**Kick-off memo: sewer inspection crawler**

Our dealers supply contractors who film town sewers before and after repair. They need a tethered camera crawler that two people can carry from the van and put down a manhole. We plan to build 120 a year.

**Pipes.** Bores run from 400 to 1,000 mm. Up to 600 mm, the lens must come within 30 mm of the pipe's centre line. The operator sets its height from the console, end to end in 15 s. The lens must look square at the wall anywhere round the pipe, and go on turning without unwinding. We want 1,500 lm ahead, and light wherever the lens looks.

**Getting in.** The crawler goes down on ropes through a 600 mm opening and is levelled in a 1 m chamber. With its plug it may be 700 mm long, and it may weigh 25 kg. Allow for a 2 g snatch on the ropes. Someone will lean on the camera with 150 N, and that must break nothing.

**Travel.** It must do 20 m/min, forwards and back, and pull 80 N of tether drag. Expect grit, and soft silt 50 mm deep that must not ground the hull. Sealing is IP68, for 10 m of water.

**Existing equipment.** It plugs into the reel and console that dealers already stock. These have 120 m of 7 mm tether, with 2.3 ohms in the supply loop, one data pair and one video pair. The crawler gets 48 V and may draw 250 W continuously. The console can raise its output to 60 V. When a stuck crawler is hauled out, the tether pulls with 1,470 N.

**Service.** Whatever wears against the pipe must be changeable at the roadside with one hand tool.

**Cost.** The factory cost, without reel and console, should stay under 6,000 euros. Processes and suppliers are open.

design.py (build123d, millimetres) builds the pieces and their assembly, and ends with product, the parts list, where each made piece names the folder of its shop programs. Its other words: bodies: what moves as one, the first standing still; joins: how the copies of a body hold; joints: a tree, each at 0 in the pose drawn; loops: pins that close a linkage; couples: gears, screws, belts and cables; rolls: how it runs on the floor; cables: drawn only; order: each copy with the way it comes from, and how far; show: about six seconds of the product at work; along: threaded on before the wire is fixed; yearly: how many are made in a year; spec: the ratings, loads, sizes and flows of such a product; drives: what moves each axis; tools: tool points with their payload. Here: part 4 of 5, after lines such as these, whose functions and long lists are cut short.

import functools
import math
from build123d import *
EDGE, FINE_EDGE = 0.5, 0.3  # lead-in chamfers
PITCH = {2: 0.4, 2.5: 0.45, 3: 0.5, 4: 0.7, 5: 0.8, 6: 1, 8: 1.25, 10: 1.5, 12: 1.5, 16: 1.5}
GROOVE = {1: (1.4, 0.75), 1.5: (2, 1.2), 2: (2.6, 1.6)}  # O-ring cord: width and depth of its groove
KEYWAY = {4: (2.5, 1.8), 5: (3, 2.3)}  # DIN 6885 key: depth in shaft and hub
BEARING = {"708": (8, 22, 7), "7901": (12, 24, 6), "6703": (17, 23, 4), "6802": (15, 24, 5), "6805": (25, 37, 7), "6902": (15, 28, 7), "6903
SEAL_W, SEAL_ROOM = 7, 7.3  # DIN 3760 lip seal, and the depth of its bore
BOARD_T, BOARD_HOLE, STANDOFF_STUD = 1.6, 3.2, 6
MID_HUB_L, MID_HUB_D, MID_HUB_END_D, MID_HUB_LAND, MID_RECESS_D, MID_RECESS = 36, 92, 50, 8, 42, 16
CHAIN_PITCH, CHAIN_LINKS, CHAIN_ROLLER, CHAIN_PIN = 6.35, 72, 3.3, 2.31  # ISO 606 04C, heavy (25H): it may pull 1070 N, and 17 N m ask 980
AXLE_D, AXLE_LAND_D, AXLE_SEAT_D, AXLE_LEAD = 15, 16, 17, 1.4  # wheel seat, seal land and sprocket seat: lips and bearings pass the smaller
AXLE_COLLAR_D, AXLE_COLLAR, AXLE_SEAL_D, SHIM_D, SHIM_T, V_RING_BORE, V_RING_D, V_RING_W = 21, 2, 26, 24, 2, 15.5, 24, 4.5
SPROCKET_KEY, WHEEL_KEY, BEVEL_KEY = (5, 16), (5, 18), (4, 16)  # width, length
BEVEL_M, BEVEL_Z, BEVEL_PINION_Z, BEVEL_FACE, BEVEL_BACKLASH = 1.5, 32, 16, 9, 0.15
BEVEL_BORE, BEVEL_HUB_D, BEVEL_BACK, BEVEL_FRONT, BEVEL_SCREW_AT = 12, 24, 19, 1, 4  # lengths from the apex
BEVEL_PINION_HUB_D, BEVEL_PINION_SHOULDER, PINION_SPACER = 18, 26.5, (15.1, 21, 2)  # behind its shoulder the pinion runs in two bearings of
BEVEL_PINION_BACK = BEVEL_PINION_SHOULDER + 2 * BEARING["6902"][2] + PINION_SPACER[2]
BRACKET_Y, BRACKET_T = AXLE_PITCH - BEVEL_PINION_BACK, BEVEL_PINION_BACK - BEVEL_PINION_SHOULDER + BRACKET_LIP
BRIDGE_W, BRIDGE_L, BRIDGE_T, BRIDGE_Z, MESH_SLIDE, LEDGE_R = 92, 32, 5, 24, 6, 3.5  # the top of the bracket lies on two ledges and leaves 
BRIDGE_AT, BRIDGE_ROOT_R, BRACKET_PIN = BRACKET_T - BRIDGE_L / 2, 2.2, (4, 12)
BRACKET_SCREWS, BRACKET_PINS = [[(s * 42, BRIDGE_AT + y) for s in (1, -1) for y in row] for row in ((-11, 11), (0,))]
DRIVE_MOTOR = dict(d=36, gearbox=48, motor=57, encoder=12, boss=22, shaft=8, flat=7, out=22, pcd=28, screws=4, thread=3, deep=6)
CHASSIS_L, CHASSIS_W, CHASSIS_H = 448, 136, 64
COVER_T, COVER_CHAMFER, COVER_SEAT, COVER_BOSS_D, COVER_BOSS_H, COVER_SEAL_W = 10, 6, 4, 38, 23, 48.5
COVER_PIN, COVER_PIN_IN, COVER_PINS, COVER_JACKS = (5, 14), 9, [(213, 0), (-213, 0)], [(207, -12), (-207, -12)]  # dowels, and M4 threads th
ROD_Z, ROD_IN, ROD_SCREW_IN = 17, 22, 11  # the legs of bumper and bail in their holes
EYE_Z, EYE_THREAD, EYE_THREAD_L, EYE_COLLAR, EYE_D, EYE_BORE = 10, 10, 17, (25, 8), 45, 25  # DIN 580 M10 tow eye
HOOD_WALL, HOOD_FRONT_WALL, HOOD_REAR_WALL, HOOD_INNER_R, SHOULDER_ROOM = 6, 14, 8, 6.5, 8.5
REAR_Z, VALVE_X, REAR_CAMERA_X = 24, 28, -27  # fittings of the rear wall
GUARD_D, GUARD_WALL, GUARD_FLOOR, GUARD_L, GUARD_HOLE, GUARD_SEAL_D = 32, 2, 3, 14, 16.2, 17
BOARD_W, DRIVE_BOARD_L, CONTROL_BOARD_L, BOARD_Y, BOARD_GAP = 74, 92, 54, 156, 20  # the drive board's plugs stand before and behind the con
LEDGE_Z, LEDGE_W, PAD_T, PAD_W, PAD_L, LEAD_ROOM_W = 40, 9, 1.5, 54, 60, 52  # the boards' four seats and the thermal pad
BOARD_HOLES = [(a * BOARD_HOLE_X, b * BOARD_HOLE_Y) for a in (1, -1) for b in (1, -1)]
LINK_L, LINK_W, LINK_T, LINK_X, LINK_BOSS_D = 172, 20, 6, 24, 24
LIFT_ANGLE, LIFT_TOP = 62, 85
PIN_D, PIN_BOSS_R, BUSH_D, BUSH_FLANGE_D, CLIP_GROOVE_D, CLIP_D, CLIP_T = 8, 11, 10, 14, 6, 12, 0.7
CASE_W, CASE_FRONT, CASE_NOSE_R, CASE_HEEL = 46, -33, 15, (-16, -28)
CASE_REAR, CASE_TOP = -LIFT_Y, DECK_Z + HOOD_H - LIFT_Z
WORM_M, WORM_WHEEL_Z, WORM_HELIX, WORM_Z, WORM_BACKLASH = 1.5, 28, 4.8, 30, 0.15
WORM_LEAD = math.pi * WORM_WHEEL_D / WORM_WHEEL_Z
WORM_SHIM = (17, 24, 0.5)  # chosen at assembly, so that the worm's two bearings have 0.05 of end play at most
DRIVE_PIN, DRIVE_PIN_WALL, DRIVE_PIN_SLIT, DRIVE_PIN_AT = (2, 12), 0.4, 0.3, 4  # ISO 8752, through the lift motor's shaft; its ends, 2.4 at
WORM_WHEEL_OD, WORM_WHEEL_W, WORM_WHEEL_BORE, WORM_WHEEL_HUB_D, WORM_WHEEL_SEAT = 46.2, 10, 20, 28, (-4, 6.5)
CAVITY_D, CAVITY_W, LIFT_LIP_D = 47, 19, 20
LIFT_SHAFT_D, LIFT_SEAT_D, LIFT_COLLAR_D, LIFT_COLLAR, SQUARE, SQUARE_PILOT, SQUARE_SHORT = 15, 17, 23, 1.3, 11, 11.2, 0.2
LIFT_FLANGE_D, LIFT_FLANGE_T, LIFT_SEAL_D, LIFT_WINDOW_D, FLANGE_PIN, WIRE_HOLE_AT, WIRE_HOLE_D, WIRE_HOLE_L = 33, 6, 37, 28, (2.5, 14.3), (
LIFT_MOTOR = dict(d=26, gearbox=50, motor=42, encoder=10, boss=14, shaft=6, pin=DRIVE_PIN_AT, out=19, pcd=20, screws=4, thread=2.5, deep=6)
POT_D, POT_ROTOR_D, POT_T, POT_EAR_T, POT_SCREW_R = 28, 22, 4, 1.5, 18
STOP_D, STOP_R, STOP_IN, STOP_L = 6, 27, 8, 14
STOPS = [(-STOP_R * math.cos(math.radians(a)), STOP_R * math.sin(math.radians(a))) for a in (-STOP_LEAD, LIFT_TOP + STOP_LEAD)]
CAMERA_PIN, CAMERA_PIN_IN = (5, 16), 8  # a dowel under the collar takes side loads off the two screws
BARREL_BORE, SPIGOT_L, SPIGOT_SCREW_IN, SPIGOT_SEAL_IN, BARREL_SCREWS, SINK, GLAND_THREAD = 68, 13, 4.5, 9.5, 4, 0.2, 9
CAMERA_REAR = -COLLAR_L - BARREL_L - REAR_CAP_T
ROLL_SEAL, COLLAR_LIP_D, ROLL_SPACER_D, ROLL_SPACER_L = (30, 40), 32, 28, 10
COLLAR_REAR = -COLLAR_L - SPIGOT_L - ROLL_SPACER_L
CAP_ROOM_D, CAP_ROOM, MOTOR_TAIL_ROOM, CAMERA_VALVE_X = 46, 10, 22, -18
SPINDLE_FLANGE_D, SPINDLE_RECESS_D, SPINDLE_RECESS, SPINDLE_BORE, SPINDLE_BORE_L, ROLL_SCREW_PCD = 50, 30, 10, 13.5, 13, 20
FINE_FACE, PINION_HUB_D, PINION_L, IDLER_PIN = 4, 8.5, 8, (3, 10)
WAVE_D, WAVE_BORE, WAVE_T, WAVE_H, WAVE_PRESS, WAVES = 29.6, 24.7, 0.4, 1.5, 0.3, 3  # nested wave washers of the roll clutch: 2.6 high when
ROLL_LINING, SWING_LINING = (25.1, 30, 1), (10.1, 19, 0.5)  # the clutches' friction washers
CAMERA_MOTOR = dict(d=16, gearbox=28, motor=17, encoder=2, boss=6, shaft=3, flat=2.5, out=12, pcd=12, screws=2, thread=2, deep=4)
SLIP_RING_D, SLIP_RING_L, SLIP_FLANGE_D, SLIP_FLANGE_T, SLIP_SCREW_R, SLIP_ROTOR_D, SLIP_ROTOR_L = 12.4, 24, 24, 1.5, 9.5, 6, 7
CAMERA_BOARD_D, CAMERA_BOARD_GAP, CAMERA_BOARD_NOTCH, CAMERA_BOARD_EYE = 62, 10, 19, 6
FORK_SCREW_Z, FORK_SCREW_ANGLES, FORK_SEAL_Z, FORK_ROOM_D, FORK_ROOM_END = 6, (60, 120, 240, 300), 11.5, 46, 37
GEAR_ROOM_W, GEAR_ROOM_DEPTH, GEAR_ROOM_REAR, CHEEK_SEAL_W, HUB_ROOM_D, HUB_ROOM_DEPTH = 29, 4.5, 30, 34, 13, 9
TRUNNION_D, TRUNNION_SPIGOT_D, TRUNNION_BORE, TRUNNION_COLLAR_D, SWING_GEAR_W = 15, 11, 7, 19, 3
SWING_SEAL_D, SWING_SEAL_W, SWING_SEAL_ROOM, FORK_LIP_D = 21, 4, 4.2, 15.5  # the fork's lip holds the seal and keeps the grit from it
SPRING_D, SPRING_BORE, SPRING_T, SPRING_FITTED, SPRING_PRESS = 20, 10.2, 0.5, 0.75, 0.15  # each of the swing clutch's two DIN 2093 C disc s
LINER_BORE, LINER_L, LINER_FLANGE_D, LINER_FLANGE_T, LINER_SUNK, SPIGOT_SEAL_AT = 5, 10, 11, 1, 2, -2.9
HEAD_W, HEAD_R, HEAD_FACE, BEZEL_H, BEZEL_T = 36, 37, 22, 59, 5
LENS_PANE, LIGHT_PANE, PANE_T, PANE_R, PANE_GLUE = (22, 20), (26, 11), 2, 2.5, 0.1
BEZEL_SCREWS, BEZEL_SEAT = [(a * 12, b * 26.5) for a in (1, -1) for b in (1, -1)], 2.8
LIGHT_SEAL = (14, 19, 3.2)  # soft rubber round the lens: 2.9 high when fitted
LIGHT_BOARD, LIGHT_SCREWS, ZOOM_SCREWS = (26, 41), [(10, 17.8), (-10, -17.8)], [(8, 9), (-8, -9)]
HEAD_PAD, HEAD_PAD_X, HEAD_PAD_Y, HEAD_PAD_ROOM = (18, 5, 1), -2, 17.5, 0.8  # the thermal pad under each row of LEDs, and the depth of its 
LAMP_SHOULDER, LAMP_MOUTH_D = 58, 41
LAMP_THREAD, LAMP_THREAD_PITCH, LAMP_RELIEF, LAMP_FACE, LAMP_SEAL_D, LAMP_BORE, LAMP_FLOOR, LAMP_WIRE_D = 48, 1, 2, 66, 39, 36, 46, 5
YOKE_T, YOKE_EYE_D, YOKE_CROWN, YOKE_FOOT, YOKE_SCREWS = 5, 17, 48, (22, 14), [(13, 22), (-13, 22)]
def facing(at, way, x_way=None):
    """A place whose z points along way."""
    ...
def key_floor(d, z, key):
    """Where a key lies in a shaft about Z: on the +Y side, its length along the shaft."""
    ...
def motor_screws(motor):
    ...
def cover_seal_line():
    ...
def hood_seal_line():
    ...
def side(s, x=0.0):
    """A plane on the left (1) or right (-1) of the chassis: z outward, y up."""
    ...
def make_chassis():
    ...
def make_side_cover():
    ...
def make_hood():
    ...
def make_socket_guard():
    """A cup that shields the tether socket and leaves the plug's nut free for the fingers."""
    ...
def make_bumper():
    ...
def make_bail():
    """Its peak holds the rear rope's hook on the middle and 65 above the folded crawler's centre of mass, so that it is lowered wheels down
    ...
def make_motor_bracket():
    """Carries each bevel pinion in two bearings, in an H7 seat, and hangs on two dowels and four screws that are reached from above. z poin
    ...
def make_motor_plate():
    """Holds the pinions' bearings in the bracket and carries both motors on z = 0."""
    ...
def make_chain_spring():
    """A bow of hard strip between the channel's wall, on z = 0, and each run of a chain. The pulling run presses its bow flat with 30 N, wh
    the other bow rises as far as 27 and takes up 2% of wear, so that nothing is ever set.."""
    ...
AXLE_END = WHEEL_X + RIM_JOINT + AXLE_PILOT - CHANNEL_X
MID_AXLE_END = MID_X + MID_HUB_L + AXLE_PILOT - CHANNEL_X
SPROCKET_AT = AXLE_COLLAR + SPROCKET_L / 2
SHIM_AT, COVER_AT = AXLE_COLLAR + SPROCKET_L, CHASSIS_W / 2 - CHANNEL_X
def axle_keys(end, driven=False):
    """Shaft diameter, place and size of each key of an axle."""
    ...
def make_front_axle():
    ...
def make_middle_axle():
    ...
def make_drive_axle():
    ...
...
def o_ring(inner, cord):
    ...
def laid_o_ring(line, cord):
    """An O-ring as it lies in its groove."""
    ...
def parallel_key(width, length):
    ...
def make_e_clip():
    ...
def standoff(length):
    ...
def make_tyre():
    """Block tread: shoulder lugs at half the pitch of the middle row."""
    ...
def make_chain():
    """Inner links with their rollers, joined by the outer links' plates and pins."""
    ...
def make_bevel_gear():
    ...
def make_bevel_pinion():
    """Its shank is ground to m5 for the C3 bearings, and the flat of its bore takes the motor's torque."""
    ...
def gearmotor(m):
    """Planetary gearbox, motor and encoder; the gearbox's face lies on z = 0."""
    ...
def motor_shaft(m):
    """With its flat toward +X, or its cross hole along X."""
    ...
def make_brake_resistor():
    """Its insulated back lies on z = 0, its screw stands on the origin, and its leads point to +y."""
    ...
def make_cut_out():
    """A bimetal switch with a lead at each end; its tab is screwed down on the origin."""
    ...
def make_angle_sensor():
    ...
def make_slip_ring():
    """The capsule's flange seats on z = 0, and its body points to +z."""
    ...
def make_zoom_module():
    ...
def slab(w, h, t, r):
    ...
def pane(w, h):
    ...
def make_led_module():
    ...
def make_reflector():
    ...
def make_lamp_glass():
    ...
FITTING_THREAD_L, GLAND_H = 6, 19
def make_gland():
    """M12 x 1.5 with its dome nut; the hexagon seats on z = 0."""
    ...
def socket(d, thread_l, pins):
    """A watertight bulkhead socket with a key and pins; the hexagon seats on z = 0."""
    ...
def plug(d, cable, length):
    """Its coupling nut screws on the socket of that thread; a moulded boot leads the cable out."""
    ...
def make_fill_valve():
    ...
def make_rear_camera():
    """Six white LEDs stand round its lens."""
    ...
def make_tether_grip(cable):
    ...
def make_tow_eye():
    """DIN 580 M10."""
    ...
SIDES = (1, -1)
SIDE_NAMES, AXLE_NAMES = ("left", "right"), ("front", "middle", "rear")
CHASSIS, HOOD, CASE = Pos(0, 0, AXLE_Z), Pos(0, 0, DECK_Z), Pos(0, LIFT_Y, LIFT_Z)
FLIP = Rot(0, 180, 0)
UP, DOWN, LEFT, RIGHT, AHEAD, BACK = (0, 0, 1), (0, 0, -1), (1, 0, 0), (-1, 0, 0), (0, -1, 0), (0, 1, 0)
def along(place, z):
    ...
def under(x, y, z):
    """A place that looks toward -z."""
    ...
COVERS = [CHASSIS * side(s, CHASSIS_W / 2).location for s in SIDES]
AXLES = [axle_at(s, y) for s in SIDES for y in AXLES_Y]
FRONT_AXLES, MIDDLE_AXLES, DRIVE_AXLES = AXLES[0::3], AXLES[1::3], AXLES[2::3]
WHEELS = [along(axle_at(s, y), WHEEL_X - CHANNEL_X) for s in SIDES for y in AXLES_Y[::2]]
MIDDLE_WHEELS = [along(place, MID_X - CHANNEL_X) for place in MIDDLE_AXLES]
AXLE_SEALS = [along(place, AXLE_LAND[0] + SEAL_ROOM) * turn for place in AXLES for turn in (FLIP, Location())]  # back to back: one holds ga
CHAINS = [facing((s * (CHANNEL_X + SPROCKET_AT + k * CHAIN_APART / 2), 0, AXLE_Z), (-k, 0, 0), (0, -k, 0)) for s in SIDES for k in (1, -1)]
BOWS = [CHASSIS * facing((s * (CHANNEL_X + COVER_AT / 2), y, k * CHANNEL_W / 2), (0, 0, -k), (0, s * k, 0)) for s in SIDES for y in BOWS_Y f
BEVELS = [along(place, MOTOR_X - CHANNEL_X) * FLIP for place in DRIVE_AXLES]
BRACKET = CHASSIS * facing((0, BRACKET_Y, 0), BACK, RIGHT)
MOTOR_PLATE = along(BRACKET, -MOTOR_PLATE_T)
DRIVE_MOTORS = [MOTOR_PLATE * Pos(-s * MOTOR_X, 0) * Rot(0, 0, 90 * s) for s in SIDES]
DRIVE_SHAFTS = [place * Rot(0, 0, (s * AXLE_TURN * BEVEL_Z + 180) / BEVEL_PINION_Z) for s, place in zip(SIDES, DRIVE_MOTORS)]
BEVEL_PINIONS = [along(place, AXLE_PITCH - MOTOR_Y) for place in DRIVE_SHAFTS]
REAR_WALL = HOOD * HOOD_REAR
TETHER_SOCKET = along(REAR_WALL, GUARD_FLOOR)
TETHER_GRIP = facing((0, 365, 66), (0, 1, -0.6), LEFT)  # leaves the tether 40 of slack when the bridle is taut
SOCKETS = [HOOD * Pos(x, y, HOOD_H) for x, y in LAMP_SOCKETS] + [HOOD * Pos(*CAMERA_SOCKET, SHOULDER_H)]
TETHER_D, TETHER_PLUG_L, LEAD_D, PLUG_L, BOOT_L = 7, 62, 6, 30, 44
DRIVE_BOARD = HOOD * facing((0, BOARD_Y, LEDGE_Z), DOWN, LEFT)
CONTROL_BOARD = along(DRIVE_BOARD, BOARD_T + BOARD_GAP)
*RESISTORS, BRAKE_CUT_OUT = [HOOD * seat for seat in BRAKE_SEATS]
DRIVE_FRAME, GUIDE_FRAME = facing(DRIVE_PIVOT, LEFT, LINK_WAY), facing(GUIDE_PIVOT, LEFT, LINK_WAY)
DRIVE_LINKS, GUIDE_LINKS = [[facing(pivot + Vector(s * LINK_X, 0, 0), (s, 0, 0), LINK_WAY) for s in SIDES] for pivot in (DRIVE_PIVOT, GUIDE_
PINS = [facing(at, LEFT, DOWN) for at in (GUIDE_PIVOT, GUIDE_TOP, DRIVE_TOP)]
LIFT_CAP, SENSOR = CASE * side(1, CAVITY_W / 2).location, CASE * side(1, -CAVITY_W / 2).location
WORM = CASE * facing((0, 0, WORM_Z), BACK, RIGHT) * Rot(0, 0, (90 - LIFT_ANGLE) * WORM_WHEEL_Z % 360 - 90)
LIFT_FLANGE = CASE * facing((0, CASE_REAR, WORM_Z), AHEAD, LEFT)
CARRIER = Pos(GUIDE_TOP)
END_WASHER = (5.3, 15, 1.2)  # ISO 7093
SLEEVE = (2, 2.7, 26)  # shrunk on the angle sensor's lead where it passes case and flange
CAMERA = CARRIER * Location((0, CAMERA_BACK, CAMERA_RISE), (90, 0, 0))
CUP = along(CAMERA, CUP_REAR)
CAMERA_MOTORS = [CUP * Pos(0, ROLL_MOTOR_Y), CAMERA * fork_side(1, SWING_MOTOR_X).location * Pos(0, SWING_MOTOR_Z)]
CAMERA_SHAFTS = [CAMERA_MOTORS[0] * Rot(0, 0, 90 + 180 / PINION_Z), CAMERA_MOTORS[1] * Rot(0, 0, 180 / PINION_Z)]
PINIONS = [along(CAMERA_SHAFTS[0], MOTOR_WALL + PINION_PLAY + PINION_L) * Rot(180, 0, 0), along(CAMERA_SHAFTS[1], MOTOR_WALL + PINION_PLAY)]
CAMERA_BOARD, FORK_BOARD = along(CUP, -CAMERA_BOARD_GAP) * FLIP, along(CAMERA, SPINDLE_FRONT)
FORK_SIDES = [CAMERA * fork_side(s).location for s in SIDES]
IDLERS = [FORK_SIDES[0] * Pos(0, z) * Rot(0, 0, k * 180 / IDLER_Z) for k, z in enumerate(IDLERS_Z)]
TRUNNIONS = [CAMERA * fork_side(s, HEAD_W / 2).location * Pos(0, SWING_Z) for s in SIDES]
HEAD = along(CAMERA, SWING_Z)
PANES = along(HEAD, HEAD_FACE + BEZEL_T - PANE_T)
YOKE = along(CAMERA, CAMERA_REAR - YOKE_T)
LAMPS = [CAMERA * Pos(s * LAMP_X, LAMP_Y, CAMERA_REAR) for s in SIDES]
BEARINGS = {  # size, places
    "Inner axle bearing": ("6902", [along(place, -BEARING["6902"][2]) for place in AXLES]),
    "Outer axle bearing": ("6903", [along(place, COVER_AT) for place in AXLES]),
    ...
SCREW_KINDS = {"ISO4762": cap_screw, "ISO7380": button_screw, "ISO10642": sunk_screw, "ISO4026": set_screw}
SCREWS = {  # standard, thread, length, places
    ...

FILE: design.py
    "Bezel screw": ("ISO4762", 2, 6, [HEAD * Pos(x, y, HEAD_FACE + BEZEL_SEAT) for x, y in BEZEL_SCREWS]),
    "Yoke screw": ("ISO4762", 4, 12, [YOKE * under(x, y, 0) for x, y in YOKE_SCREWS]),
    "Lamp screw": ("ISO4762", 3, 12, [YOKE * under(x, y, 0) for x, y in YOKE_LAMP_SCREWS]),
    "LED screw": ("ISO4762", 2.5, 6, [lamp * Pos(x, y, LAMP_FLOOR + BOARD_T) for lamp in LAMPS for x, y in LED_SCREWS]),
}
O_RINGS = {  # bore, cord, places
    "Lift cap O-ring": (CAVITY_D - 2.5, 1.5, [along(LIFT_CAP, LIFT_CAP_SEAL_AT)]),
    "Case O-ring": (LIFT_SEAL_D - 1.5, 1.5, [along(LIFT_FLANGE, GROOVE[1.5][1] / 2)]),
    "Barrel O-ring": (BARREL_BORE - 2.5, 1.5, [along(CAMERA, z) for z in BARREL_SEALS_Z]),
    "Fork O-ring": (SPINDLE_FLANGE_D - 2.5, 1.5, [along(CAMERA, FORK_SEAL_Z)]),
    "Spigot O-ring": (TRUNNION_SPIGOT_D - 1.5, 1, [along(place, SPIGOT_SEAL_AT) for place in TRUNNIONS]),
    "Guard O-ring": (GUARD_SEAL_D, 1.5, [along(REAR_WALL, GROOVE[1.5][1] / 2)]),
    "Lamp O-ring": (LAMP_SEAL_D, 1.5, [along(lamp, LAMP_FACE - GROOVE[1.5][1] / 2) for lamp in LAMPS]),
}


def placed(part, places):
    return [place * part for place in places]


def screws(name):
    standard, d, length, places = SCREWS[name]
    return placed(SCREW_KINDS[standard](d, length), places)


def rings(name, outer):
    return placed(bearing_ring(BEARINGS[name][0], outer), BEARINGS[name][1])


def o_rings(name):
    return placed(o_ring(*O_RINGS[name][:2]), O_RINGS[name][2])


def keys(number, axles):
    """The key of that number (sprocket, wheel, bevel gear) in each of the axles."""
    seats = [axle_keys(MID_AXLE_END if place in MIDDLE_AXLES else AXLE_END, True)[number] for place in axles]
    return [place * key_floor(*seat).location * parallel_key(*seat[2]) for place, seat in zip(axles, seats)]


if __name__ == "__main__":
    assembly = Compound(children=[
        CHASSIS * make_chassis(),  # Chassis-1
        *placed(make_side_cover(), COVERS),  # Side cover
        *placed(laid_o_ring(cover_seal_line(), 2), [along(cover, -GROOVE[2][1] / 2) for cover in COVERS]),  # Cover O-ring
        *placed(dowel(*COVER_PIN), [cover * Pos(x, y, -COVER_PIN_IN) for cover in COVERS for x, y in COVER_PINS]),  # Cover dowel
        *screws("Cover screw"),  # Cover screw
        *placed(make_front_axle(), FRONT_AXLES),  # Front axle
        *placed(make_middle_axle(), MIDDLE_AXLES),  # Middle axle
        *placed(make_drive_axle(), DRIVE_AXLES),  # Drive axle
        *rings("Inner axle bearing", False),  # Inner axle bearing inner ring
        *rings("Inner axle bearing", True),  # Inner axle bearing outer ring
        *rings("Outer axle bearing", False),  # Outer axle bearing inner ring
        *rings("Outer axle bearing", True),  # Outer axle bearing outer ring
        *placed(ring(AXLE_SEAT_D + 0.1, SHIM_D, SHIM_T), [along(place, SHIM_AT) for place in AXLES]),  # Shim ring
        *placed(lip_seal(AXLE_LAND_D, AXLE_SEAL_D), AXLE_SEALS),  # Axle seal
        *placed(make_v_ring(), [along(place, COVER_AT + COVER_BOSS_H) for place in AXLES]),  # V-ring
        *keys(0, AXLES),  # Sprocket key
        *keys(1, AXLES),  # Wheel key
        *keys(2, DRIVE_AXLES),  # Bevel key
        *placed(make_sprocket(), [place for front, rear in zip(FRONT_AXLES, DRIVE_AXLES) for place in (along(front, SPROCKET_AT), along(rear, SPROCKET_AT) * FLIP)]),  # Sprocket
        *placed(make_twin_sprocket(), [along(place, SPROCKET_AT) for place in MIDDLE_AXLES]),  # Twin sprocket
        *placed(make_chain(), CHAINS),  # Chain
        *placed(make_chain_spring(), BOWS),  # Chain spring
        *placed(make_bevel_gear(), BEVELS),  # Bevel gear
        *screws("Bevel gear set screw"),  # Bevel gear set screw
        *placed(make_bevel_pinion(), BEVEL_PINIONS),  # Bevel pinion
        *rings("Pinion bearing", False),  # Pinion bearing inner ring
        *rings("Pinion bearing", True),  # Pinion bearing outer ring
        *placed(ring(*PINION_SPACER), [along(place, BEARING["6902"][2] - BEVEL_PINION_BACK) for place in BEVEL_PINIONS]),  # Pinion spacer
        BRACKET * make_motor_bracket(),  # Motor bracket-1
        *placed(dowel(*BRACKET_PIN), [CHASSIS * Pos(x, BRACKET_Y + y, BRIDGE_Z + BRIDGE_T - BRACKET_PIN[1]) for x, y in BRACKET_PINS]),  # Bracket dowel
        *screws("Bracket screw"),  # Bracket screw
        MOTOR_PLATE * make_motor_plate(),  # Motor plate-1
        *screws("Motor plate screw"),  # Motor plate screw
        *placed(gearmotor(DRIVE_MOTOR), DRIVE_MOTORS),  # Drive motor
        *placed(motor_shaft(DRIVE_MOTOR), DRIVE_SHAFTS),  # Drive motor shaft
        *screws("Drive motor screw"),  # Drive motor screw
        *placed(make_rim(), WHEELS),  # Rim
        *placed(make_tyre(), WHEELS),  # Tyre
        *placed(make_rim_disc(), WHEELS),  # Rim disc
        *screws("Disc screw"),  # Disc screw
        *placed(make_middle_hub(), MIDDLE_WHEELS),  # Middle hub
        *placed(make_middle_tyre(), MIDDLE_WHEELS),  # Middle tyre
        *placed(make_hub_cap(), [along(wheel, MID_HUB_L) for wheel in MIDDLE_WHEELS]),  # Hub cap
        *screws("Hub cap screw"),  # Hub cap screw
        *screws("Wheel screw"),  # Wheel screw
        CHASSIS * Pos(0, -CHASSIS_L / 2, ROD_Z) * make_bumper(),  # Bumper-1
        *screws("Bumper screw"),  # Bumper screw
        CHASSIS * Pos(0, CHASSIS_L / 2, ROD_Z) * Rot(0, 0, 180) * make_bail(),  # Bail-1
        *screws("Bail screw"),  # Bail screw
        CHASSIS * facing((0, CHASSIS_L / 2, EYE_Z), BACK, UP) * make_tow_eye(),  # Tow eye-1

        HOOD * make_hood(),  # Hood-1
        along(HOOD, -GROOVE[2][1] / 2) * laid_o_ring(hood_seal_line(), 2),  # Hood O-ring-1
        *screws("Hood screw"),  # Hood screw
        *placed(socket(12, FITTING_THREAD_L, 4), SOCKETS[:2]),  # Lamp socket
        *placed(plug(12, LEAD_D, PLUG_L), SOCKETS[:2]),  # Lamp plug
        SOCKETS[2] * socket(12, FITTING_THREAD_L, 8),  # Camera socket-1
        SOCKETS[2] * plug(12, LEAD_D, BOOT_L),  # Camera plug-1
        REAR_WALL * make_socket_guard(),  # Socket guard-1
        *o_rings("Guard O-ring"),  # Guard O-ring
        TETHER_SOCKET * socket(16, HOOD_REAR_WALL + GUARD_FLOOR, 6),  # Tether socket-1
        TETHER_SOCKET * plug(16, TETHER_D, TETHER_PLUG_L),  # Tether plug-1
        TETHER_GRIP * make_tether_grip(TETHER_D),  # Tether grip-1
        *placed(make_fill_valve(), [REAR_WALL * Pos(-VALVE_X, 0), CAMERA * under(CAMERA_VALVE_X, 0, CAMERA_REAR)]),  # Fill valve
        REAR_WALL * Pos(-REAR_CAMERA_X, 0) * make_rear_camera(),  # Rear camera-1
        HOOD * Pos(0, BOARD_Y, LEDGE_Z - 0.1) * slab(PAD_W, PAD_L, PAD_T + 0.2, 2),  # Thermal pad-1
        DRIVE_BOARD * make_drive_board(),  # Drive board-1
        *placed(standoff(BOARD_GAP), [DRIVE_BOARD * Pos(x, y, BOARD_T) for x, y in BOARD_HOLES]),  # Board standoff
        CONTROL_BOARD * make_control_board(),  # Control board-1
        *screws("Control board screw"),  # Control board screw
        *placed(make_brake_resistor(), RESISTORS),  # Brake resistor
        *screws("Resistor screw"),  # Resistor screw
        BRAKE_CUT_OUT * make_cut_out(),  # Cut-out-1
        *screws("Cut-out screw"),  # Cut-out screw

        CASE * make_lift_case(),  # Lift case-1
        *screws("Case screw"),  # Case screw
        *o_rings("Case O-ring"),  # Case O-ring
        LIFT_CAP * make_lift_cap(),  # Lift cap-1
        *o_rings("Lift cap O-ring"),  # Lift cap O-ring
        *screws("Lift cap screw"),  # Lift cap screw
        *rings("Lift bearing", False),  # Lift bearing inner ring
        *rings("Lift bearing", True),  # Lift bearing outer ring
        *placed(lip_seal(LIFT_SHAFT_D, AXLE_SEAL_D, twin=True), [CASE * side(s, CASE_W / 2 - SEAL_ROOM).location for s in SIDES]),  # Lift seal
        SENSOR * make_angle_sensor(),  # Angle sensor-1
        along(SENSOR, FINE_EDGE) * ring(LIFT_SEAT_D, POT_ROTOR_D, POT_T - 2 * FINE_EDGE),  # Angle sensor rotor-1
        *screws("Sensor screw"),  # Sensor screw
        DRIVE_FRAME * make_lift_shaft(),  # Lift shaft-1
        along(DRIVE_FRAME, SLIP_BAND_AT) * make_tolerance_ring(),  # Tolerance ring-1
        along(DRIVE_FRAME, WORM_WHEEL_SEAT[1]) * make_circlip(),  # Circlip-1
        DRIVE_FRAME * make_worm_wheel(),  # Worm wheel-1
        WORM * make_worm(),  # Worm-1
        along(WORM, CASE_REAR - DRIVE_PIN_AT) * facing((-DRIVE_PIN[1] / 2, 0, 0), LEFT) * make_drive_pin(),  # Drive pin-1
        *rings("Worm nose bearing", False),  # Worm nose bearing inner ring
        *rings("Worm nose bearing", True),  # Worm nose bearing outer ring
        *rings("Worm tail bearing", False),  # Worm tail bearing inner ring
        *rings("Worm tail bearing", True),  # Worm tail bearing outer ring
        along(WORM, WORM_JOURNAL_END) * ring(*WORM_SHIM),  # Worm shim-1
        LIFT_FLANGE * make_lift_flange(),  # Lift flange-1
        LIFT_FLANGE * Pos(0, FLANGE_PIN[1], LIFT_FLANGE_T - 5) * dowel(FLANGE_PIN[0], 10),  # Flange dowel-1
        LIFT_FLANGE * Pos(*WIRE_HOLE_AT, -LIFT_FLANGE_T) * ring(*SLEEVE),  # Lead sleeve-1
        LIFT_FLANGE * gearmotor(LIFT_MOTOR),  # Lift motor-1
        along(WORM, CASE_REAR) * Rot(180, 0, 0) * motor_shaft(LIFT_MOTOR),  # Lift motor shaft-1
        *screws("Lift motor screw"),  # Lift motor screw
        *placed(dowel(STOP_D, STOP_L), [CASE * side(-1, CASE_W / 2 - STOP_IN).location * Pos(-y, z) for y, z in STOPS]),  # Stop pin
        *placed(make_drive_link(), DRIVE_LINKS),  # Drive link
        *placed(ring(*END_WASHER), [along(place, LINK_T) for place in DRIVE_LINKS]),  # Shaft end washer
        *screws("Shaft end screw"),  # Shaft end screw
        DRIVE_FRAME * make_drive_web(),  # Drive web-1
        *screws("Drive web screw"),  # Drive web screw
        *placed(make_guide_link(), GUIDE_LINKS),  # Guide link
        GUIDE_FRAME * make_guide_web(),  # Guide web-1
        *screws("Guide web screw"),  # Guide web screw
        *placed(make_pivot_bush(), [place * Pos(x, 0) for places, x in ((GUIDE_LINKS, 0), (GUIDE_LINKS, LINK_L), (DRIVE_LINKS, LINK_L)) for place in places]),  # Pivot bush
        *placed(make_pivot_pin(), PINS),  # Pivot pin
        *placed(make_e_clip(), [along(pin, z) for pin in PINS for z in (CLIP_AT, -CLIP_AT - CLIP_T)]),  # Pivot clip
        CARRIER * make_carrier(),  # Carrier-1
        CARRIER * Pos(*CAMERA_PIN_AT) * dowel(*CAMERA_PIN),  # Carrier dowel-1
        *screws("Camera screw"),  # Camera screw

        CAMERA * make_rear_cap(),  # Rear cap-1
        CAMERA * make_barrel(),  # Barrel-1
        CAMERA * make_collar(),  # Collar-1
        *o_rings("Barrel O-ring"),  # Barrel O-ring
        *screws("Barrel screw"),  # Barrel screw
        along(CAMERA, -SEAL_ROOM) * lip_seal(*ROLL_SEAL, twin=True),  # Roll seal-1
        *rings("Roll bearing", False),  # Roll bearing inner ring
        *rings("Roll bearing", True),  # Roll bearing outer ring
        along(CAMERA, COLLAR_REAR + BEARING["6805"][2]) * make_roll_spacer(),  # Roll spacer-1
        CAMERA * make_spindle(),  # Spindle-1
        along(CAMERA, ROLL_GEAR_AT + FINE_FACE) * ring(*ROLL_LINING),  # Roll friction washer-1
        along(CAMERA, ROLL_GEAR_AT) * make_roll_gear(),  # Roll gear-1
        *placed(make_wave_washer(), [along(CAMERA, ROLL_GEAR_AT - WAVE_H - k * WAVE_T) for k in range(WAVES)]),  # Wave washer

        along(CAMERA, CLUTCH_AT) * make_clutch_plate(),  # Clutch plate-1
        *screws("Clutch plate screw"),  # Clutch plate screw
        CUP * make_gear_cup(),  # Gear cup-1
        *screws("Cup screw"),  # Cup screw
        *placed(gearmotor(CAMERA_MOTOR), CAMERA_MOTORS),  # Camera motor
        *placed(motor_shaft(CAMERA_MOTOR), CAMERA_SHAFTS),  # Camera motor shaft
        *screws("Camera motor screw"),  # Camera motor screw
        *placed(make_pinion(), PINIONS),  # Pinion
        *screws("Pinion set screw"),  # Pinion set screw
        CUP * make_slip_ring(),  # Slip ring-1
        along(CUP, SLIP_RING_L - SLIP_ROTOR_L + 0.1) * dowel(SLIP_ROTOR_D, 2 * SLIP_ROTOR_L),  # Slip ring rotor-1
        *screws("Slip ring screw"),  # Slip ring screw
        *placed(standoff(CAMERA_BOARD_GAP), [CUP * under(x, y, 0) for x, y in CUP_STANDOFFS]),  # Camera standoff
        CAMERA_BOARD * make_camera_board(),  # Camera board-1
        *screws("Camera board screw"),  # Camera board screw
        FORK_BOARD * make_fork_board(),  # Fork board-1
        *screws("Fork board screw"),  # Fork board screw
        CAMERA * make_fork(),  # Fork-1
        *o_rings("Fork O-ring"),  # Fork O-ring
        *screws("Fork screw"),  # Fork screw
        *placed(make_cheek(), [CAMERA, CAMERA * Rot(0, 0, 180)]),  # Cheek
        *placed(laid_o_ring(gear_room(CHEEK_SEAL_W), 1.5), [along(face, -GROOVE[1.5][1] / 2) for face in FORK_SIDES]),  # Cheek O-ring
        *screws("Cheek screw"),  # Cheek screw
        *placed(dowel(*IDLER_PIN), [along(place, -IDLER_PIN_IN) for place in IDLERS]),  # Idler pin
        *placed(make_idler(), [along(place, 0.1) for place in IDLERS]),  # Idler
        *rings("Swing bearing", False),  # Swing bearing inner ring
        *rings("Swing bearing", True),  # Swing bearing outer ring
        TRUNNIONS[0] * make_gear_trunnion(),  # Gear trunnion-1
        along(TRUNNIONS[0], CLUTCH_FACE) * ring(*SWING_LINING),  # Swing friction washer-1
        along(TRUNNIONS[0], SWING_GEAR_AT) * make_swing_gear(),  # Swing gear-1
        *placed(make_disc_spring(), [along(TRUNNIONS[0], STUB_END + SPRING_FITTED) * turn for turn in (FLIP, Location())]),  # Disc spring
        along(TRUNNIONS[0], STUB_END) * make_clutch_cap(),  # Clutch cap-1
        *screws("Swing clutch screw"),  # Swing clutch screw
        TRUNNIONS[1] * make_lead_trunnion(),  # Lead trunnion-1
        along(TRUNNIONS[1], LINER_AT) * make_lead_liner(),  # Lead liner-1
        *o_rings("Spigot O-ring"),  # Spigot O-ring
        *placed(lip_seal(TRUNNION_D, SWING_SEAL_D, twin=True, w=SWING_SEAL_W), [along(place, TRUNNION_SEAT_AT - SWING_SEAL_ROOM) for place in TRUNNIONS]),  # Swing seal
        HEAD * make_head(),  # Head-1
        *placed(slab(*HEAD_PAD, 2), [HEAD * Pos(x, y, LIGHT_FLOOR - (HEAD_PAD_ROOM + HEAD_PAD[2]) / 2) for x, y in HEAD_PADS]),  # Head thermal pad
        along(HEAD, LIGHT_FLOOR) * make_zoom_module(),  # Zoom module-1
        along(HEAD, LIGHT_FLOOR) * make_light_board(),  # Light board-1
        *screws("Zoom screw"),  # Zoom screw
        *screws("Light board screw"),  # Light board screw
        along(HEAD, HEAD_FACE - GROOVE[1][1] / 2) * laid_o_ring(head_seal_line(), 1),  # Head O-ring-1
        along(HEAD, LIGHT_FLOOR + BOARD_T) * ring(*LIGHT_SEAL),  # Light seal-1
        PANES * pane(*LENS_PANE),  # Pane-1
        *placed(pane(*LIGHT_PANE), [PANES * Pos(x, y) for x, y in LIGHT_WINDOWS]),  # Light pane
        along(HEAD, HEAD_FACE) * make_head_bezel(),  # Head bezel-1
        *screws("Bezel screw"),  # Bezel screw

        YOKE * make_lamp_yoke(),  # Lamp yoke-1
        *screws("Yoke screw"),  # Yoke screw
        *placed(make_lamp_body(), LAMPS),  # Lamp body
        *screws("Lamp screw"),  # Lamp screw
        *placed(make_gland(), [place * FLIP for place in (*LAMPS, along(CAMERA, CAMERA_REAR))]),  # Gland
        *placed(make_led_module(), [along(lamp, LAMP_FLOOR) for lamp in LAMPS]),  # LED module
        *screws("LED screw"),  # LED screw
        *placed(make_reflector(), [along(lamp, LAMP_FLOOR + BOARD_T) for lamp in LAMPS]),  # Reflector
        *o_rings("Lamp O-ring"),  # Lamp O-ring
        *placed(make_lamp_glass(), [along(lamp, LAMP_FACE) for lamp in LAMPS]),  # Lamp glass
        *placed(make_lamp_bezel(), LAMPS),  # Lamp bezel
    ])


# ================================================================ the product
def copies(name, *numbers):
    return [f"{name}-{n}" for n in numbers]


def batch(name, k=0, batches=1):
    """The copies of a screw; or the k-th of so many equal batches of them."""
    size = len(SCREWS[name][3]) // batches
    return copies(name, *range(k * size + 1, (k + 1) * size + 1))


def inner(name, *numbers):
    return copies(f"{name} inner ring", *numbers)


def outer(name, *numbers):
    return copies(f"{name} outer ring", *numbers)


def bearing(name, *numbers):
    return inner(name, *numbers) + outer(name, *numbers)


def xyz(vector):
    return [round(v, 4) + 0.0 for v in vector]


def spot(place, *at):
    return xyz((place * Pos(*at or (0, 0, 0))).position)


def way(place, *direction):
    return xyz((place * Pos(*direction or UP)).position - place.position)


def put(names, direction=None, travel=40, **more):
    step = {"put": [names] if isinstance(names, str) else names, **more}
    return {**step, "from": xyz(direction), "travel": travel} if direction else step


def group(name, *steps):
    return {"group": name, "steps": list(steps)}


def drive_in(name, k=0, batches=1):
    """The step that drives a batch of parallel screws."""
    _, _, length, places = SCREWS[name]
    return put(batch(name, k, batches), way(places[k * len(places) // batches]), length + 12)


def made(name, material, finish, **more):
    return {name: {"folder": name.lower().replace(" ", "_"), "material": material, "finish": finish, **more}}


def bought(name, article, material, finish, grams, **more):
    return {name: {"bought": article, "material": material, "finish": finish, "grams": grams, **more}}


def thread(male, d, z0, z1, at=(0, 0), pitch=None):
    return {"male": male, "d": d, "pitch": pitch or PITCH[d], "from": xyz((*at, z0)), "to": xyz((*at, z1))}


def cross_thread(d, z, r0, r1, angle):
    return {"male": False, "d": d, "pitch": PITCH[d], "from": xyz((*polar(r0, angle), z)), "to": xyz((*polar(r1, angle), z))}


def gearmotor_pieces(name, article, m, grams):
    holes = [thread(False, m["thread"], 0, -m["deep"], at) for at in motor_screws(m)]
    return bought(name, article, "steel", "steel", grams[0], threads=holes) | bought(f"{name} shaft", article, "steel", "steel", grams[1])


def connector_pieces(name, d, thread_l, rating, finish, grams):
    socket_threads = [thread(True, d, 0, -thread_l), thread(True, d, 3, d, pitch=1)]
    return (bought(f"{name} socket", f"IP68 bulkhead socket M{d} x 1.5 with O-ring, {rating}", "brass", "nickel", grams[0], threads=socket_threads)
            | bought(f"{name} plug", f"IP68 moulded plug M{d}, {rating}", "polyurethane and brass", finish, grams[1], threads=[thread(False, d, 4, d, pitch=1)]))


ALUMINIUM, STAINLESS, SHEET_STEEL, BRONZE, BRASS = "aluminium 6061-T6", "stainless steel 303", "stainless steel 304", "phosphor bronze", "brass C360"
SHAFT_STEEL = "stainless steel 420"  # its seal lands can be hardened
SPRING_STRIP, GEAR_STEEL = "stainless spring steel 301", "case-hardening steel 16MnCr5"
PALE, COPPER, SILVER = "#d8d0bd anodised aluminium", "#d08c6a anodised aluminium", "#dcdad4 anodised aluminium"
BLACK_RUBBER, NITRILE = "black rubber", "rubber NBR"
SLIP_RING = "capsule slip ring 12.4 mm, 12 ways, 2 A"
ANGLE_SENSOR = "hollow-shaft potentiometer 10 k, 17 mm bore"

pieces = {}
for name in ("Chassis", "Side cover", "Hood", "Lift case", "Lift cap", "Drive web", "Guide web", "Carrier", "Rim disc", "Middle hub", "Hub cap", "Head bezel"):
    pieces |= made(name, ALUMINIUM, PALE)
for name in ("Rear cap", "Barrel", "Fork", "Cheek", "Head"):
    pieces |= made(name, ALUMINIUM, COPPER)
for name in ("Motor bracket", "Motor plate", "Lift flange", "Collar", "Gear cup", "Lamp yoke"):
    pieces |= made(name, ALUMINIUM, SILVER)
for name in ("Front axle", "Middle axle", "Drive axle", "Lift shaft", "Spindle", "Gear trunnion", "Lead trunnion"):
    pieces |= made(name, SHAFT_STEEL, "stainless steel")
for name in ("Socket guard", "Pivot pin", "Roll spacer", "Clutch plate", "Clutch cap", "Pinion"):
    pieces |= made(name, STAINLESS, "stainless steel")
for name in ("Bumper", "Bail", "Drive link", "Guide link"):
    pieces |= made(name, SHEET_STEEL, "#d2cdc2 stainless steel")
for name in ("Sprocket", "Twin sprocket", "Worm"):
    pieces |= made(name, "alloy steel 42CrMo4", "steel")
for name in ("Pivot bush", "Swing gear"):
    pieces |= made(name, BRONZE, "bronze")
for name in ("Roll gear", "Idler"):
    pieces |= made(name, BRASS, "brass")
for name in ("Drive board", "Control board", "Camera board", "Fork board"):
    pieces |= made(name, "FR4", "green plastic")
pieces |= made("Rim", ALUMINIUM, "#2e2e30 anodised aluminium")
pieces |= made("Chain spring", SPRING_STRIP, "bright steel", flexible=True)
pieces |= made("Light board", "FR4", "white plastic")
pieces |= made("Middle tyre", "rubber NR", "#3a3a3c rubber")
pieces |= made("Lamp body", ALUMINIUM, SILVER, threads=[thread(True, LAMP_THREAD, LAMP_SHOULDER + LAMP_RELIEF, LAMP_THREAD_END, pitch=LAMP_THREAD_PITCH)])
pieces |= made("Lamp bezel", ALUMINIUM, SILVER, threads=[thread(False, LAMP_THREAD, LAMP_SHOULDER, BEZEL_THREAD_END, pitch=LAMP_THREAD_PITCH)])

pieces |= {name: {"bought": f"{standard} M{d}x{length}", "finish": "stainless steel"} for name, (standard, d, length, _) in SCREWS.items()}
pieces |= {f"{name} {part} ring": {"bought": f"BEARING {size}"} for name, (size, _) in BEARINGS.items() for part in ("inner", "outer")}
ANGULAR = "angular contact ball bearing {} A, {} x {} x {}, 30 degrees"  # the worm's two take its thrust, one each way
for name, article, grams in (("Worm nose bearing", ANGULAR, (4, 8)), ("Worm tail bearing", ANGULAR, (4, 7)), ("Swing bearing", "thin deep groove ball bearing {} ZZ, {} x {} x {}", (1.6, 2.4)),
                             ("Pinion bearing", "deep groove ball bearing {} C3, {} x {} x {}", (6, 10))):
    size = BEARINGS[name][0]
    for part, share in zip(("inner", "outer"), grams):
        pieces |= bought(f"{name} {part} ring", article.format(size, *BEARING[size]), "bearing steel 100Cr6", "steel", share)
pieces |= {name: {"bought": f"ORING {d}x{cord}", "material": NITRILE} for name, (d, cord, _) in O_RINGS.items()}
pieces |= {"Pivot clip": {"bought": f"DIN6799 {CLIP_GROOVE_D}", "finish": "stainless steel"}, "Stop pin": {"bought": f"ISO2338 {STOP_D}x{STOP_L}", "finish": "stainless steel"},
           "Flange dowel": {"bought": f"ISO2338 {FLANGE_PIN[0]}x10"}, "Idler pin": {"bought": f"ISO2338 {IDLER_PIN[0]}x{IDLER_PIN[1]}"},
           "Cover dowel": {"bought": f"ISO2338 {COVER_PIN[0]}x{COVER_PIN[1]}", "finish": "stainless steel"}, "Bracket dowel": {"bought": f"ISO2338 {BRACKET_PIN[0]}x{BRACKET_PIN[1]}"},
           "Carrier dowel": {"bought": f"ISO2338 {CAMERA_PIN[0]}x{CAMERA_PIN[1]}", "finish": "stainless steel"}}
for name, size, grams in (("Cover", "264 x 2", 3.3), ("Hood", "187 x 2", 2.4), ("Cheek", "66 x 1.5", 0.5), ("Head", "44 x 1", 0.15)):
    pieces |= bought(f"{name} O-ring", f"O-ring {size}, NBR", NITRILE, BLACK_RUBBER, grams)
# Hull and camera stand at 0.5 bar, or 0.7 when warm. Each inner lip bears that, and each outer lip the whole 1 bar of 10 m of water.
for name, size, kind, grams in (("Axle", "16 x 26 x 7", "pressure type", 5.5), ("Lift", "15 x 26 x 7", "two sprung lips", 6), ("Roll", "30 x 40 x 7", "two sprung lips", 9),
                                ("Swing", "15 x 21 x 4", "two lips back to back", 1.5)):
    pieces |= bought(f"{name} seal", f"rotary shaft seal {size}, {kind}, 3 bar, nbr, stainless spring", NITRILE, BLACK_RUBBER, grams)
pieces |= bought("V-ring", "V-ring V-16A, nbr", NITRILE, BLACK_RUBBER, 0.8)
for name, (w, l), grams in (("Sprocket", SPROCKET_KEY, 2.9), ("Bevel", BEVEL_KEY, 1.9)):
    pieces |= bought(f"{name} key", f"parallel key DIN6885 A {w} x {w} x {l}, steel C45", "steel C45", "steel", grams)
pieces |= bought("Wheel key", f"parallel key DIN6885 A {WHEEL_KEY[0]} x {WHEEL_KEY[0]} x {WHEEL_KEY[1]}, stainless", "stainless steel 316", "stainless steel", 3.3)
for name, length, grams in (("Board", BOARD_GAP, 4.4), ("Camera", CAMERA_BOARD_GAP, 2.2)):
    pieces |= bought(f"{name} standoff", f"brass board spacer M3 x {length}, male and female", "brass", "brass", grams,
                     threads=[thread(True, 3, 0, -STANDOFF_STUD), thread(False, 3, length, length - STANDOFF_STUD)])
pieces |= gearmotor_pieces("Drive motor", "planetary gear motor 36 mm, 48 V, 80 W, 100:1, 94 rpm, 6.3 N m, encoder", DRIVE_MOTOR, (560, 11))
pieces |= gearmotor_pieces("Lift motor", "planetary gear motor 26 mm, 12 V, 15 W, 316:1, 33 rpm, 1.3 N m, encoder, cross-drilled shaft", LIFT_MOTOR, (235, 5))
pieces |= gearmotor_pieces("Camera motor", "planetary gear motor 16 mm, 12 V, 2 W, 690:1, 14 rpm, 0.25 N m, encoder", CAMERA_MOTOR, (42, 1))
pieces |= connector_pieces("Lamp", 12, FITTING_THREAD_L, "4 pins, 4 A", "black plastic", (14, 12))
pieces |= connector_pieces("Camera", 12, FITTING_THREAD_L, "8 pins, 2 A", "#d9b94a plastic", (14, 14))
pieces |= connector_pieces("Tether", 16, HOOD_REAR_WALL + GUARD_FLOOR, "6 pins, 10 A", "black plastic", (36, 30))
pieces |= bought("Tyre", "foam-filled rubber tyre 190 x 50, block tread", "rubber NR", "#2b2b2c rubber", 620)
pieces |= bought("Chain", f"roller chain 04CH-1 (25H), simplex, {CHAIN_LINKS} pitches, riveted endless", "steel", "grey steel", 78)
# At the 17 N m of a jammed wheel the bevel pair has 1340 MPa on its flanks and 450 at its roots; case-hardened teeth bear 1500 and, both ways, 640.
pieces |= bought("Bevel gear", "case-hardened bevel gear, 60 HRC, module 1.5, 32 teeth, bore 12", GEAR_STEEL, "steel", 92,
                 threads=[cross_thread(3, -BEVEL_SCREW_AT, BEVEL_HUB_D / 2, BEVEL_BORE / 2 + KEYWAY[4][1], 90)])
pieces |= bought("Bevel pinion", "case-hardened bevel gear, 60 HRC, module 1.5, 16 teeth, with shank 15 m5 x 16, D-bore 8 x 7", GEAR_STEEL, "steel", 34)
pieces |= bought("Worm wheel", "throated bronze worm wheel, module 1.5, 28 teeth, one start, right hand, bore 20", BRONZE, "bronze", 95)
pieces |= bought("Tolerance ring", "tolerance ring BN 20 x 8, slips at 22 N m", SPRING_STRIP, "bright steel", 1.4, flexible=True)
pieces |= bought("Circlip", "shaft circlip DIN 471 20 x 1.2, groove 19 x 1.3", "spring steel", "blackened steel", 1.3, flexible=True)
pieces |= bought("Shim ring", "shim ring DIN988 17 x 24 x 2", "steel", "steel", 3.5) | bought("Pinion spacer", "shim ring DIN988 15 x 21 x 2", "steel", "steel", 2.6)
pieces |= bought("Worm shim", "shim ring DIN988 17 x 24 x 0.5", "steel", "steel", 0.9) | bought("Drive pin", "slotted spring pin ISO8752 2 x 12", "spring steel", "steel", 0.2)
pieces |= bought("Brake resistor", "thick-film power resistor TO-247, 12 ohm, 140 W on a heat sink, insulated back", "ceramic and epoxy", "black plastic", 4.5)
pieces |= bought("Cut-out", "bimetal thermal cut-out with screw tab, opens at 80 C, resets itself, 60 V DC 5 A", "brass and PPS", "nickel", 2)
for name, (d, od, t), grams in (("Roll", ROLL_LINING, 0.4), ("Swing", SWING_LINING, 0.2)):
    pieces |= bought(f"{name} friction washer", f"friction washer {d} x {od} x {t}, friction 0.35", "phenolic laminate", "brown plastic", grams)
pieces |= bought("Wave washer", "wave spring washer for bearing 6200, 29.6 x 24.7 x 0.4, 45 N", "spring steel", "bright steel", 0.66, flexible=True)
pieces |= bought("Disc spring", "disc spring DIN 2093 C, 20 x 10.2 x 0.5, 254 N", "spring steel 51CrV4", "blackened steel", 0.9, flexible=True)
pieces |= bought("Lead liner", "flanged plain bush 5 x 7 x 10, flange 11, plastic", "PA6", "dark grey plastic", 0.4)
pieces |= bought("Lead sleeve", "heat-shrink sleeve 3.2 / 1.6, 26 long", "polyolefin", "black plastic", 0.1, flexible=True)
pieces |= bought("Tether grip", "stainless mesh cable grip, cable 6 to 9 mm, 200 kg", SHEET_STEEL, "stainless steel", 12)
pieces |= bought("Shaft end washer", "large washer ISO7093 M5, stainless", SHEET_STEEL, "stainless steel", 1.4)
pieces |= bought("Tow eye", "eye bolt DIN580 M10, 230 kg, stainless A2", SHEET_STEEL, "stainless steel", 93, threads=[thread(True, EYE_THREAD, 0, -EYE_THREAD_L)])
pieces |= bought("Fill valve", "nitrogen fill valve M8 with seal and cap", "brass", "brass", 18, threads=[thread(True, 8, 0, -HOOD_REAR_WALL)])
pieces |= bought("Rear camera", "IP68 reversing camera M12 x 1.5 with seal and ring of white LEDs, 12 V 3 W", SHEET_STEEL, "black plastic", 22, threads=[thread(True, 12, 0, -14)])
pieces |= bought("Thermal pad", "self-adhesive thermal gap pad 54 x 60 x 1.7, 3 W/mK, 5 kV", "silicone", "grey rubber", 14)
pieces |= bought("Head thermal pad", "self-adhesive thermal gap pad 18 x 5 x 1, 3 W/mK, 5 kV, 30 Shore 00", "silicone", "grey rubber", 0.2)
pieces |= bought("Angle sensor", ANGLE_SENSOR, "PA6-GF30", "black plastic", 3) | bought("Angle sensor rotor", ANGLE_SENSOR, "acetal (POM)", "white plastic", 1)
pieces |= bought("Slip ring", SLIP_RING, "PC", "black plastic", 8) | bought("Slip ring rotor", SLIP_RING, "PC", "black plastic", 1)
pieces |= bought("Zoom module", "quarter-inch zoom camera module, 12 V 1.5 W", "PC and glass", "black plastic", 38, threads=[thread(False, 2, 0, -5, at) for at in ZOOM_SCREWS])
pieces |= bought("Pane", "sapphire glass window 21.8 x 19.8 x 2", "glass", "clear", 3.4) | bought("Light pane", "toughened glass window 25.8 x 10.8 x 2", "glass", "clear", 1.4)
pieces |= bought("Light seal", "black silicone washer 14 x 19 x 3.2, 30 Shore A", "silicone", BLACK_RUBBER, 0.5)
pieces |= bought("Gland", "brass cable gland M12 x 1.5, cable 3 to 6.5 mm, IP68, with O-ring", "brass", "nickel", 16, threads=[thread(True, 12, 0, -FITTING_THREAD_L)])
pieces |= bought("LED module", "white LED module with driver, 33 mm, 48 V 10 W, 1000 lm, bears 100 V", "aluminium", "white plastic", 5)
pieces |= bought("Reflector", "LED reflector 36 x 18, 40 degrees", "aluminium", "chrome", 3)
pieces |= bought("Lamp glass", "toughened glass disc 46.5 x 3", "glass", "clear", 12.7)

# Every screw and set screw is put in with medium thread lock, and dowels with retaining compound; neither is listed
# Lip seals, the liner and the angle sensor's rotor are sold with their interference, and bearing bores run up to 0.008 under; all are drawn at nominal size
# Chain channels, bevel gears, worm and lip seals run in grease, and the camera's two clutches dry; the brake resistors lie on thermal paste; neither is listed
bodies, joins, joints, couples, drives, chassis_steps, wheel_steps = {"chassis": ["Chassis-1"]}, [], [], [], [], [], []


def hinge(name, on, moves, place, axis=None, **more):
    joints.append({"name": name, "type": "hinge", "on": on, "moves": moves, "at": spot(place), "axis": xyz(axis) if axis else way(place), **more})


def seat(name, n, shaft, housing=None):
    """Without a housing, the outer ring slides into its seat and is shut in."""
    joins.extend([[*inner(name, n), shaft, "press"]] + [[*outer(name, n), housing, "press"]] * bool(housing))


# ---------------------------------------------------------------- running gear
for k, (s, hand) in enumerate(zip(SIDES, SIDE_NAMES)):
    out, cover, n, axle_steps = (s, 0, 0), f"Side cover-{k + 1}", k + 1, []
    for j, position in enumerate(AXLE_NAMES):
        i, w, wheel = 3 * k + j + 1, 2 * k + j // 2 + 1, f"{hand} {position} wheel"
        shaft = f"{('Front', 'Middle', 'Drive')[j]} axle-{n}"
        gear, key_side = f"Twin sprocket-{n}" if j == 1 else f"Sprocket-{w}", way(AXLES[i - 1], 0, 1, 0)
        hub, tyre, cap = (f"Middle hub-{n}", f"Middle tyre-{n}", f"Hub cap-{n}") if j == 1 else (f"Rim-{w}", f"Tyre-{w}", f"Rim disc-{w}")
        cap_screws = ("Hub cap screw", k, 2) if j == 1 else ("Disc screw", w - 1, 4)
        bevel_key = [f"Bevel key-{n}"] * (j == 2)
        bodies[wheel] = [shaft, gear, hub, tyre, cap, *batch(*cap_screws), *bevel_key, *inner("Inner axle bearing", i), *inner("Outer axle bearing", i),
                         *[f"{name}-{i}" for name in ("Shim ring", "V-ring", "Sprocket key", "Wheel key", "Wheel screw")]]
        hinge(wheel, "chassis", wheel, AXLES[i - 1], LEFT)
        joins += [[piece, shaft, "press"] for piece in (*inner("Inner axle bearing", i), *inner("Outer axle bearing", i), f"V-ring-{i}")]
        joins += [[seal, cover, "press"] for seal in copies("Axle seal", 2 * i - 1, 2 * i)] + [[tyre, hub, "glue"]] * (j == 1)
        axle_steps += [group(f"{hand} {position} axle", put(shaft), put(bearing("Inner axle bearing", i), (-s, 0, 0)), put([f"Sprocket key-{i}", *bevel_key], key_side, 15),
                             put(gear, out, 90), put(f"Shim ring-{i}", out, 80), put(bearing("Outer axle bearing", i), out, 80)), put(f"@{hand} {position} axle", out, 70)]
        wheel_steps += [put(f"V-ring-{i}", out, 50), put(f"Wheel key-{i}", key_side, 15), group(wheel, put(hub), put(tyre, out, 60), put(cap, out), drive_in(*cap_screws)),
                        put(f"@{wheel}", out, 60), drive_in("Wheel screw", i - 1, 6)]
    # the endless chains are laid round the sprockets on the bench, the three axles slide into their seats together, and the springs are pressed flat and pushed in after them
    chassis_steps += [put(f"Bevel gear-{n}", path=[[0, MESH_SLIDE, 0], [0, 0, CHASSIS_H]]),
                      group(f"{hand} axles", *axle_steps, *[put(chain, in_place="wound") for chain in copies("Chain", 2 * n, 2 * n - 1)]), put(f"@{hand} axles", out, 70),
                      drive_in("Bevel gear set screw", k, 2), put(copies("Chain spring", *range(4 * k + 1, 4 * k + 5)), out, 30)]
    bodies[f"{hand} rear wheel"] += [f"Bevel gear-{n}", f"Bevel gear set screw-{n}"]
    bodies[f"{hand} motor shaft"] = [f"Drive motor shaft-{n}", f"Bevel pinion-{n}", f"Pinion spacer-{n}", *inner("Pinion bearing", 2 * n - 1, 2 * n)]
    hinge(f"{hand} motor", "chassis", f"{hand} motor shaft", DRIVE_MOTORS[k])
    for i in (2 * n - 1, 2 * n):
        seat("Pinion bearing", i, f"Bevel pinion-{n}")
    couples += [{"follows": f"{hand} motor", "drive": f"{hand} rear wheel", "ratio": s * BEVEL_Z / BEVEL_PINION_Z, "between": [f"Bevel pinion-{n}", f"Bevel gear-{n}"]},
                {"follows": f"{hand} middle wheel", "drive": f"{hand} rear wheel", "between": [f"Twin sprocket-{n}", f"Sprocket-{2 * n}"], "belt": f"Chain-{2 * n}"},
                {"follows": f"{hand} front wheel", "drive": f"{hand} middle wheel", "between": [f"Sprocket-{2 * n - 1}", f"Twin sprocket-{n}"], "belt": f"Chain-{2 * n - 1}"}]
    drives.append({"joint": f"{hand} rear wheel", "by": [f"Drive motor-{n}", f"Drive motor shaft-{n}"], "rated": 12, "peak": 17, "speed": 282})

joins += [[pin, "Chassis-1", "press"] for pin in (*copies("Cover dowel", 1, 2, 3, 4), *copies("Bracket dowel", 1, 2))]
drive_steps = [
    group("motors", put("Motor plate-1"), *[step for k in (0, 1) for step in (put([f"Drive motor-{k + 1}", f"Drive motor shaft-{k + 1}"], AHEAD), drive_in("Drive motor screw", k, 2))]),
    group("drive motors", put("Motor bracket-1"),
          *[step for n in (1, 2) for step in (put(bearing("Pinion bearing", 2 * n - 1), AHEAD, 25), put(f"Pinion spacer-{n}", AHEAD, 25), put(bearing("Pinion bearing", 2 * n), AHEAD, 25), put(f"Bevel pinion-{n}", BACK, 25))],
          put("@motors", AHEAD, 25), drive_in("Motor plate screw")),
    put(copies("Bracket dowel", 1, 2), UP, 20), put("@drive motors", UP, CHASSIS_H + 10), drive_in("Bracket screw")]
for k, (s, hand) in enumerate(zip(SIDES, SIDE_NAMES)):
    numbers = range(3 * k + 1, 3 * k + 4)
    chassis_steps += [put(copies("Cover dowel", 2 * k + 1, 2 * k + 2), (s, 0, 0), 20), put(f"Cover O-ring-{k + 1}", (s, 0, 0), 80),
                      group(f"{hand} cover", put(f"Side cover-{k + 1}"), *[put(copies("Axle seal", *[2 * i - d for i in numbers]), (-s, 0, 0), 30) for d in (0, 1)]),
                      put(f"@{hand} cover", (s, 0, 0), 80), drive_in("Cover screw", k, 2)]

# ---------------------------------------------------------------- lift
bodies["drive links"] = ["Lift shaft-1", "Worm wheel-1", "Tolerance ring-1", "Circlip-1", "Angle sensor rotor-1", "Drive web-1", *inner("Lift bearing", 1, 2), *copies("Drive link", 1, 2),
                         *copies("Pivot bush", 5, 6), *copies("Shaft end washer", 1, 2), *batch("Shaft end screw"), *batch("Drive web screw")]
bodies["guide links"] = ["Guide web-1", *copies("Guide link", 1, 2), *copies("Pivot bush", 1, 2, 3, 4), *batch("Guide web screw")]
bodies["worm"] = ["Worm-1", "Drive pin-1", "Lift motor shaft-1", *inner("Worm nose bearing", 1), *inner("Worm tail bearing", 1)]
hinge("lift", "chassis", "drive links", DRIVE_FRAME, RIGHT, range=[-LIFT_ANGLE, LIFT_TOP - LIFT_ANGLE])  # a stop pin stands one degree past each end
hinge("guide", "chassis", "guide links", GUIDE_FRAME, RIGHT)
hinge("level", "drive links", "carrier", PINS[2], RIGHT)
hinge("worm", "chassis", "worm", WORM)
couples.append({"follows": "worm", "drive": "lift", "ratio": -WORM_WHEEL_Z, "between": ["Worm-1", "Worm wheel-1"]})
drives.append({"joint": "lift", "by": ["Lift motor-1", "Lift motor shaft-1"], "rated": 12, "peak": 18, "speed": 7})
seat("Lift bearing", 1, "Lift shaft-1", "Lift cap-1")
seat("Lift bearing", 2, "Lift shaft-1", "Lift case-1")
seat("Worm tail bearing", 1, "Worm-1")  # the nose bearing is a sliding fit, shut in between the worm's shoulder and the case
joins.append(["Drive pin-1", "Lift motor shaft-1", "press"])
joins += [[piece, "Lift case-1", "press"] for piece in ("Lift seal-2", "Flange dowel-1", "Stop pin-1", "Stop pin-2", "Pivot pin-1")]
joins += [["Lift seal-1", "Lift cap-1", "press"], ["Tolerance ring-1", "Lift shaft-1", "press"], ["Worm wheel-1", "Tolerance ring-1", "press"], ["Angle sensor rotor-1", "Lift shaft-1", "press"]]
joins += [[pin, "Carrier-1", "press"] for pin in (*copies("Pivot pin", 2, 3), "Carrier dowel-1")] + [["Thermal pad-1", "Hood-1", "glue"]]
joins += [[f"Pivot bush-{n}", f"{'Drive' if n > 4 else 'Guide'} link-{2 - n % 2}", "press"] for n in range(1, 7)]


def link_steps(k):
    """Bushes into the two links of one side, and the links onto shaft and pins."""
    s, hand, n = SIDES[k], SIDE_NAMES[k], k + 1
    return [group(f"{hand} drive link", put(f"Drive link-{n}"), put(f"Pivot bush-{n + 4}", (-s, 0, 0), 12)), put(f"@{hand} drive link", (s, 0, 0), 20),
            put(f"Shaft end washer-{n}", (s, 0, 0), 10), drive_in("Shaft end screw", k, 2),
            group(f"{hand} guide link", put(f"Guide link-{n}"), put(copies("Pivot bush", n, n + 2), (-s, 0, 0), 12)), put(f"@{hand} guide link", (s, 0, 0), 20)]


hood_steps = [
    group("hood", put("Hood-1"), put([*copies("Lamp socket", 1, 2), "Camera socket-1"], UP), put("Guard O-ring-1", BACK), put("Socket guard-1", BACK),
          put(["Tether socket-1", "Fill valve-1", "Rear camera-1"], BACK),
          put("Thermal pad-1", DOWN, 50), put("Drive board-1", DOWN, 50), put(copies("Board standoff", 1, 2, 3, 4), DOWN, 55), put("Control board-1", DOWN), drive_in("Control board screw"),
          put([*copies("Brake resistor", 1, 2), "Cut-out-1"], DOWN, 20), drive_in("Resistor screw"), drive_in("Cut-out screw"),
          group("lift gear", put("Lift case-1"), put(copies("Stop pin", 1, 2), RIGHT, 20), put("Pivot pin-1", LEFT, 70), put(bearing("Worm nose bearing", 1), BACK, 65),
                put(bearing("Lift bearing", 2), LEFT, 45), put(["Angle sensor-1", "Angle sensor rotor-1"], LEFT), drive_in("Sensor screw"),
                group("lift shaft", put("Lift shaft-1"), put("Tolerance ring-1", LEFT, 40), put("Worm wheel-1", LEFT, 45), put("Circlip-1", LEFT, 30)), put("@lift shaft", LEFT, 65),
                group("worm", put("Worm-1"), put(bearing("Worm tail bearing", 1), BACK, 15)), put("@worm", BACK, 65, lead=round(WORM_LEAD, 3), at=spot(WORM)), put("Worm shim-1", BACK, 15),
                group("worm drive", put(["Lift motor-1", "Lift motor shaft-1"]), put("Drive pin-1", way(WORM, *LEFT), 15), put("Lift flange-1", AHEAD, 25), drive_in("Lift motor screw")),
                put("@worm drive", BACK, 25), put("Flange dowel-1", BACK, 115), put("Lead sleeve-1", in_place="threaded"),
                group("lift cap", put("Lift cap-1"), put("Lift cap O-ring-1", RIGHT, 15), put(bearing("Lift bearing", 1), RIGHT, 15)), put("@lift cap", LEFT, 30), drive_in("Lift cap screw"),
                # sleeves back the lift bearings' inner rings through the seals' empty bores; the seals go in last
                put("Lift seal-1", LEFT, 20), put("Lift seal-2", RIGHT, 20), put("Case O-ring-1", BACK, 115)),
          put("@lift gear", AHEAD, 115), drive_in("Case screw"),
          *link_steps(1), put(["Drive web-1", "Guide web-1"], LEFT, 60), drive_in("Drive web screw", 1, 2), drive_in("Guide web screw", 1, 2),
          group("carrier", put("Carrier-1"), put(copies("Pivot pin", 2, 3), LEFT, 70), put("Carrier dowel-1", UP, 20)), put("@carrier", LEFT, 70),
          *link_steps(0), drive_in("Drive web screw", 0, 2), drive_in("Guide web screw", 0, 2), put(copies("Pivot clip", *range(1, 7)), UP, 12)),
    put("Hood O-ring-1", UP, 20), put("@hood", UP, 70), drive_in("Hood screw")]

# ---------------------------------------------------------------- camera and lamps
bodies["carrier"] = ["Carrier-1", "Carrier dowel-1", "Rear cap-1", "Barrel-1", "Collar-1", "Roll seal-1", "Gear cup-1", "Camera motor-1", "Slip ring-1", "Camera board-1", "Fill valve-2", "Lamp yoke-1",
                     *copies("Pivot pin", 2, 3), *copies("Pivot clip", 3, 4, 5, 6), *copies("Gland", 1, 2, 3), *outer("Roll bearing", 1, 2), *batch("Camera motor screw", 0, 2),
                     *[copy for name in ("Barrel O-ring", "Camera standoff", "Lamp body", "Lamp bezel", "Lamp glass", "Lamp O-ring", "Reflector", "LED module") for copy in copies(name, 1, 2)],
                     *[copy for name in ("Camera", "Barrel", "Cup", "Slip ring", "Camera board", "Yoke", "Lamp", "LED") for copy in batch(f"{name} screw")]]
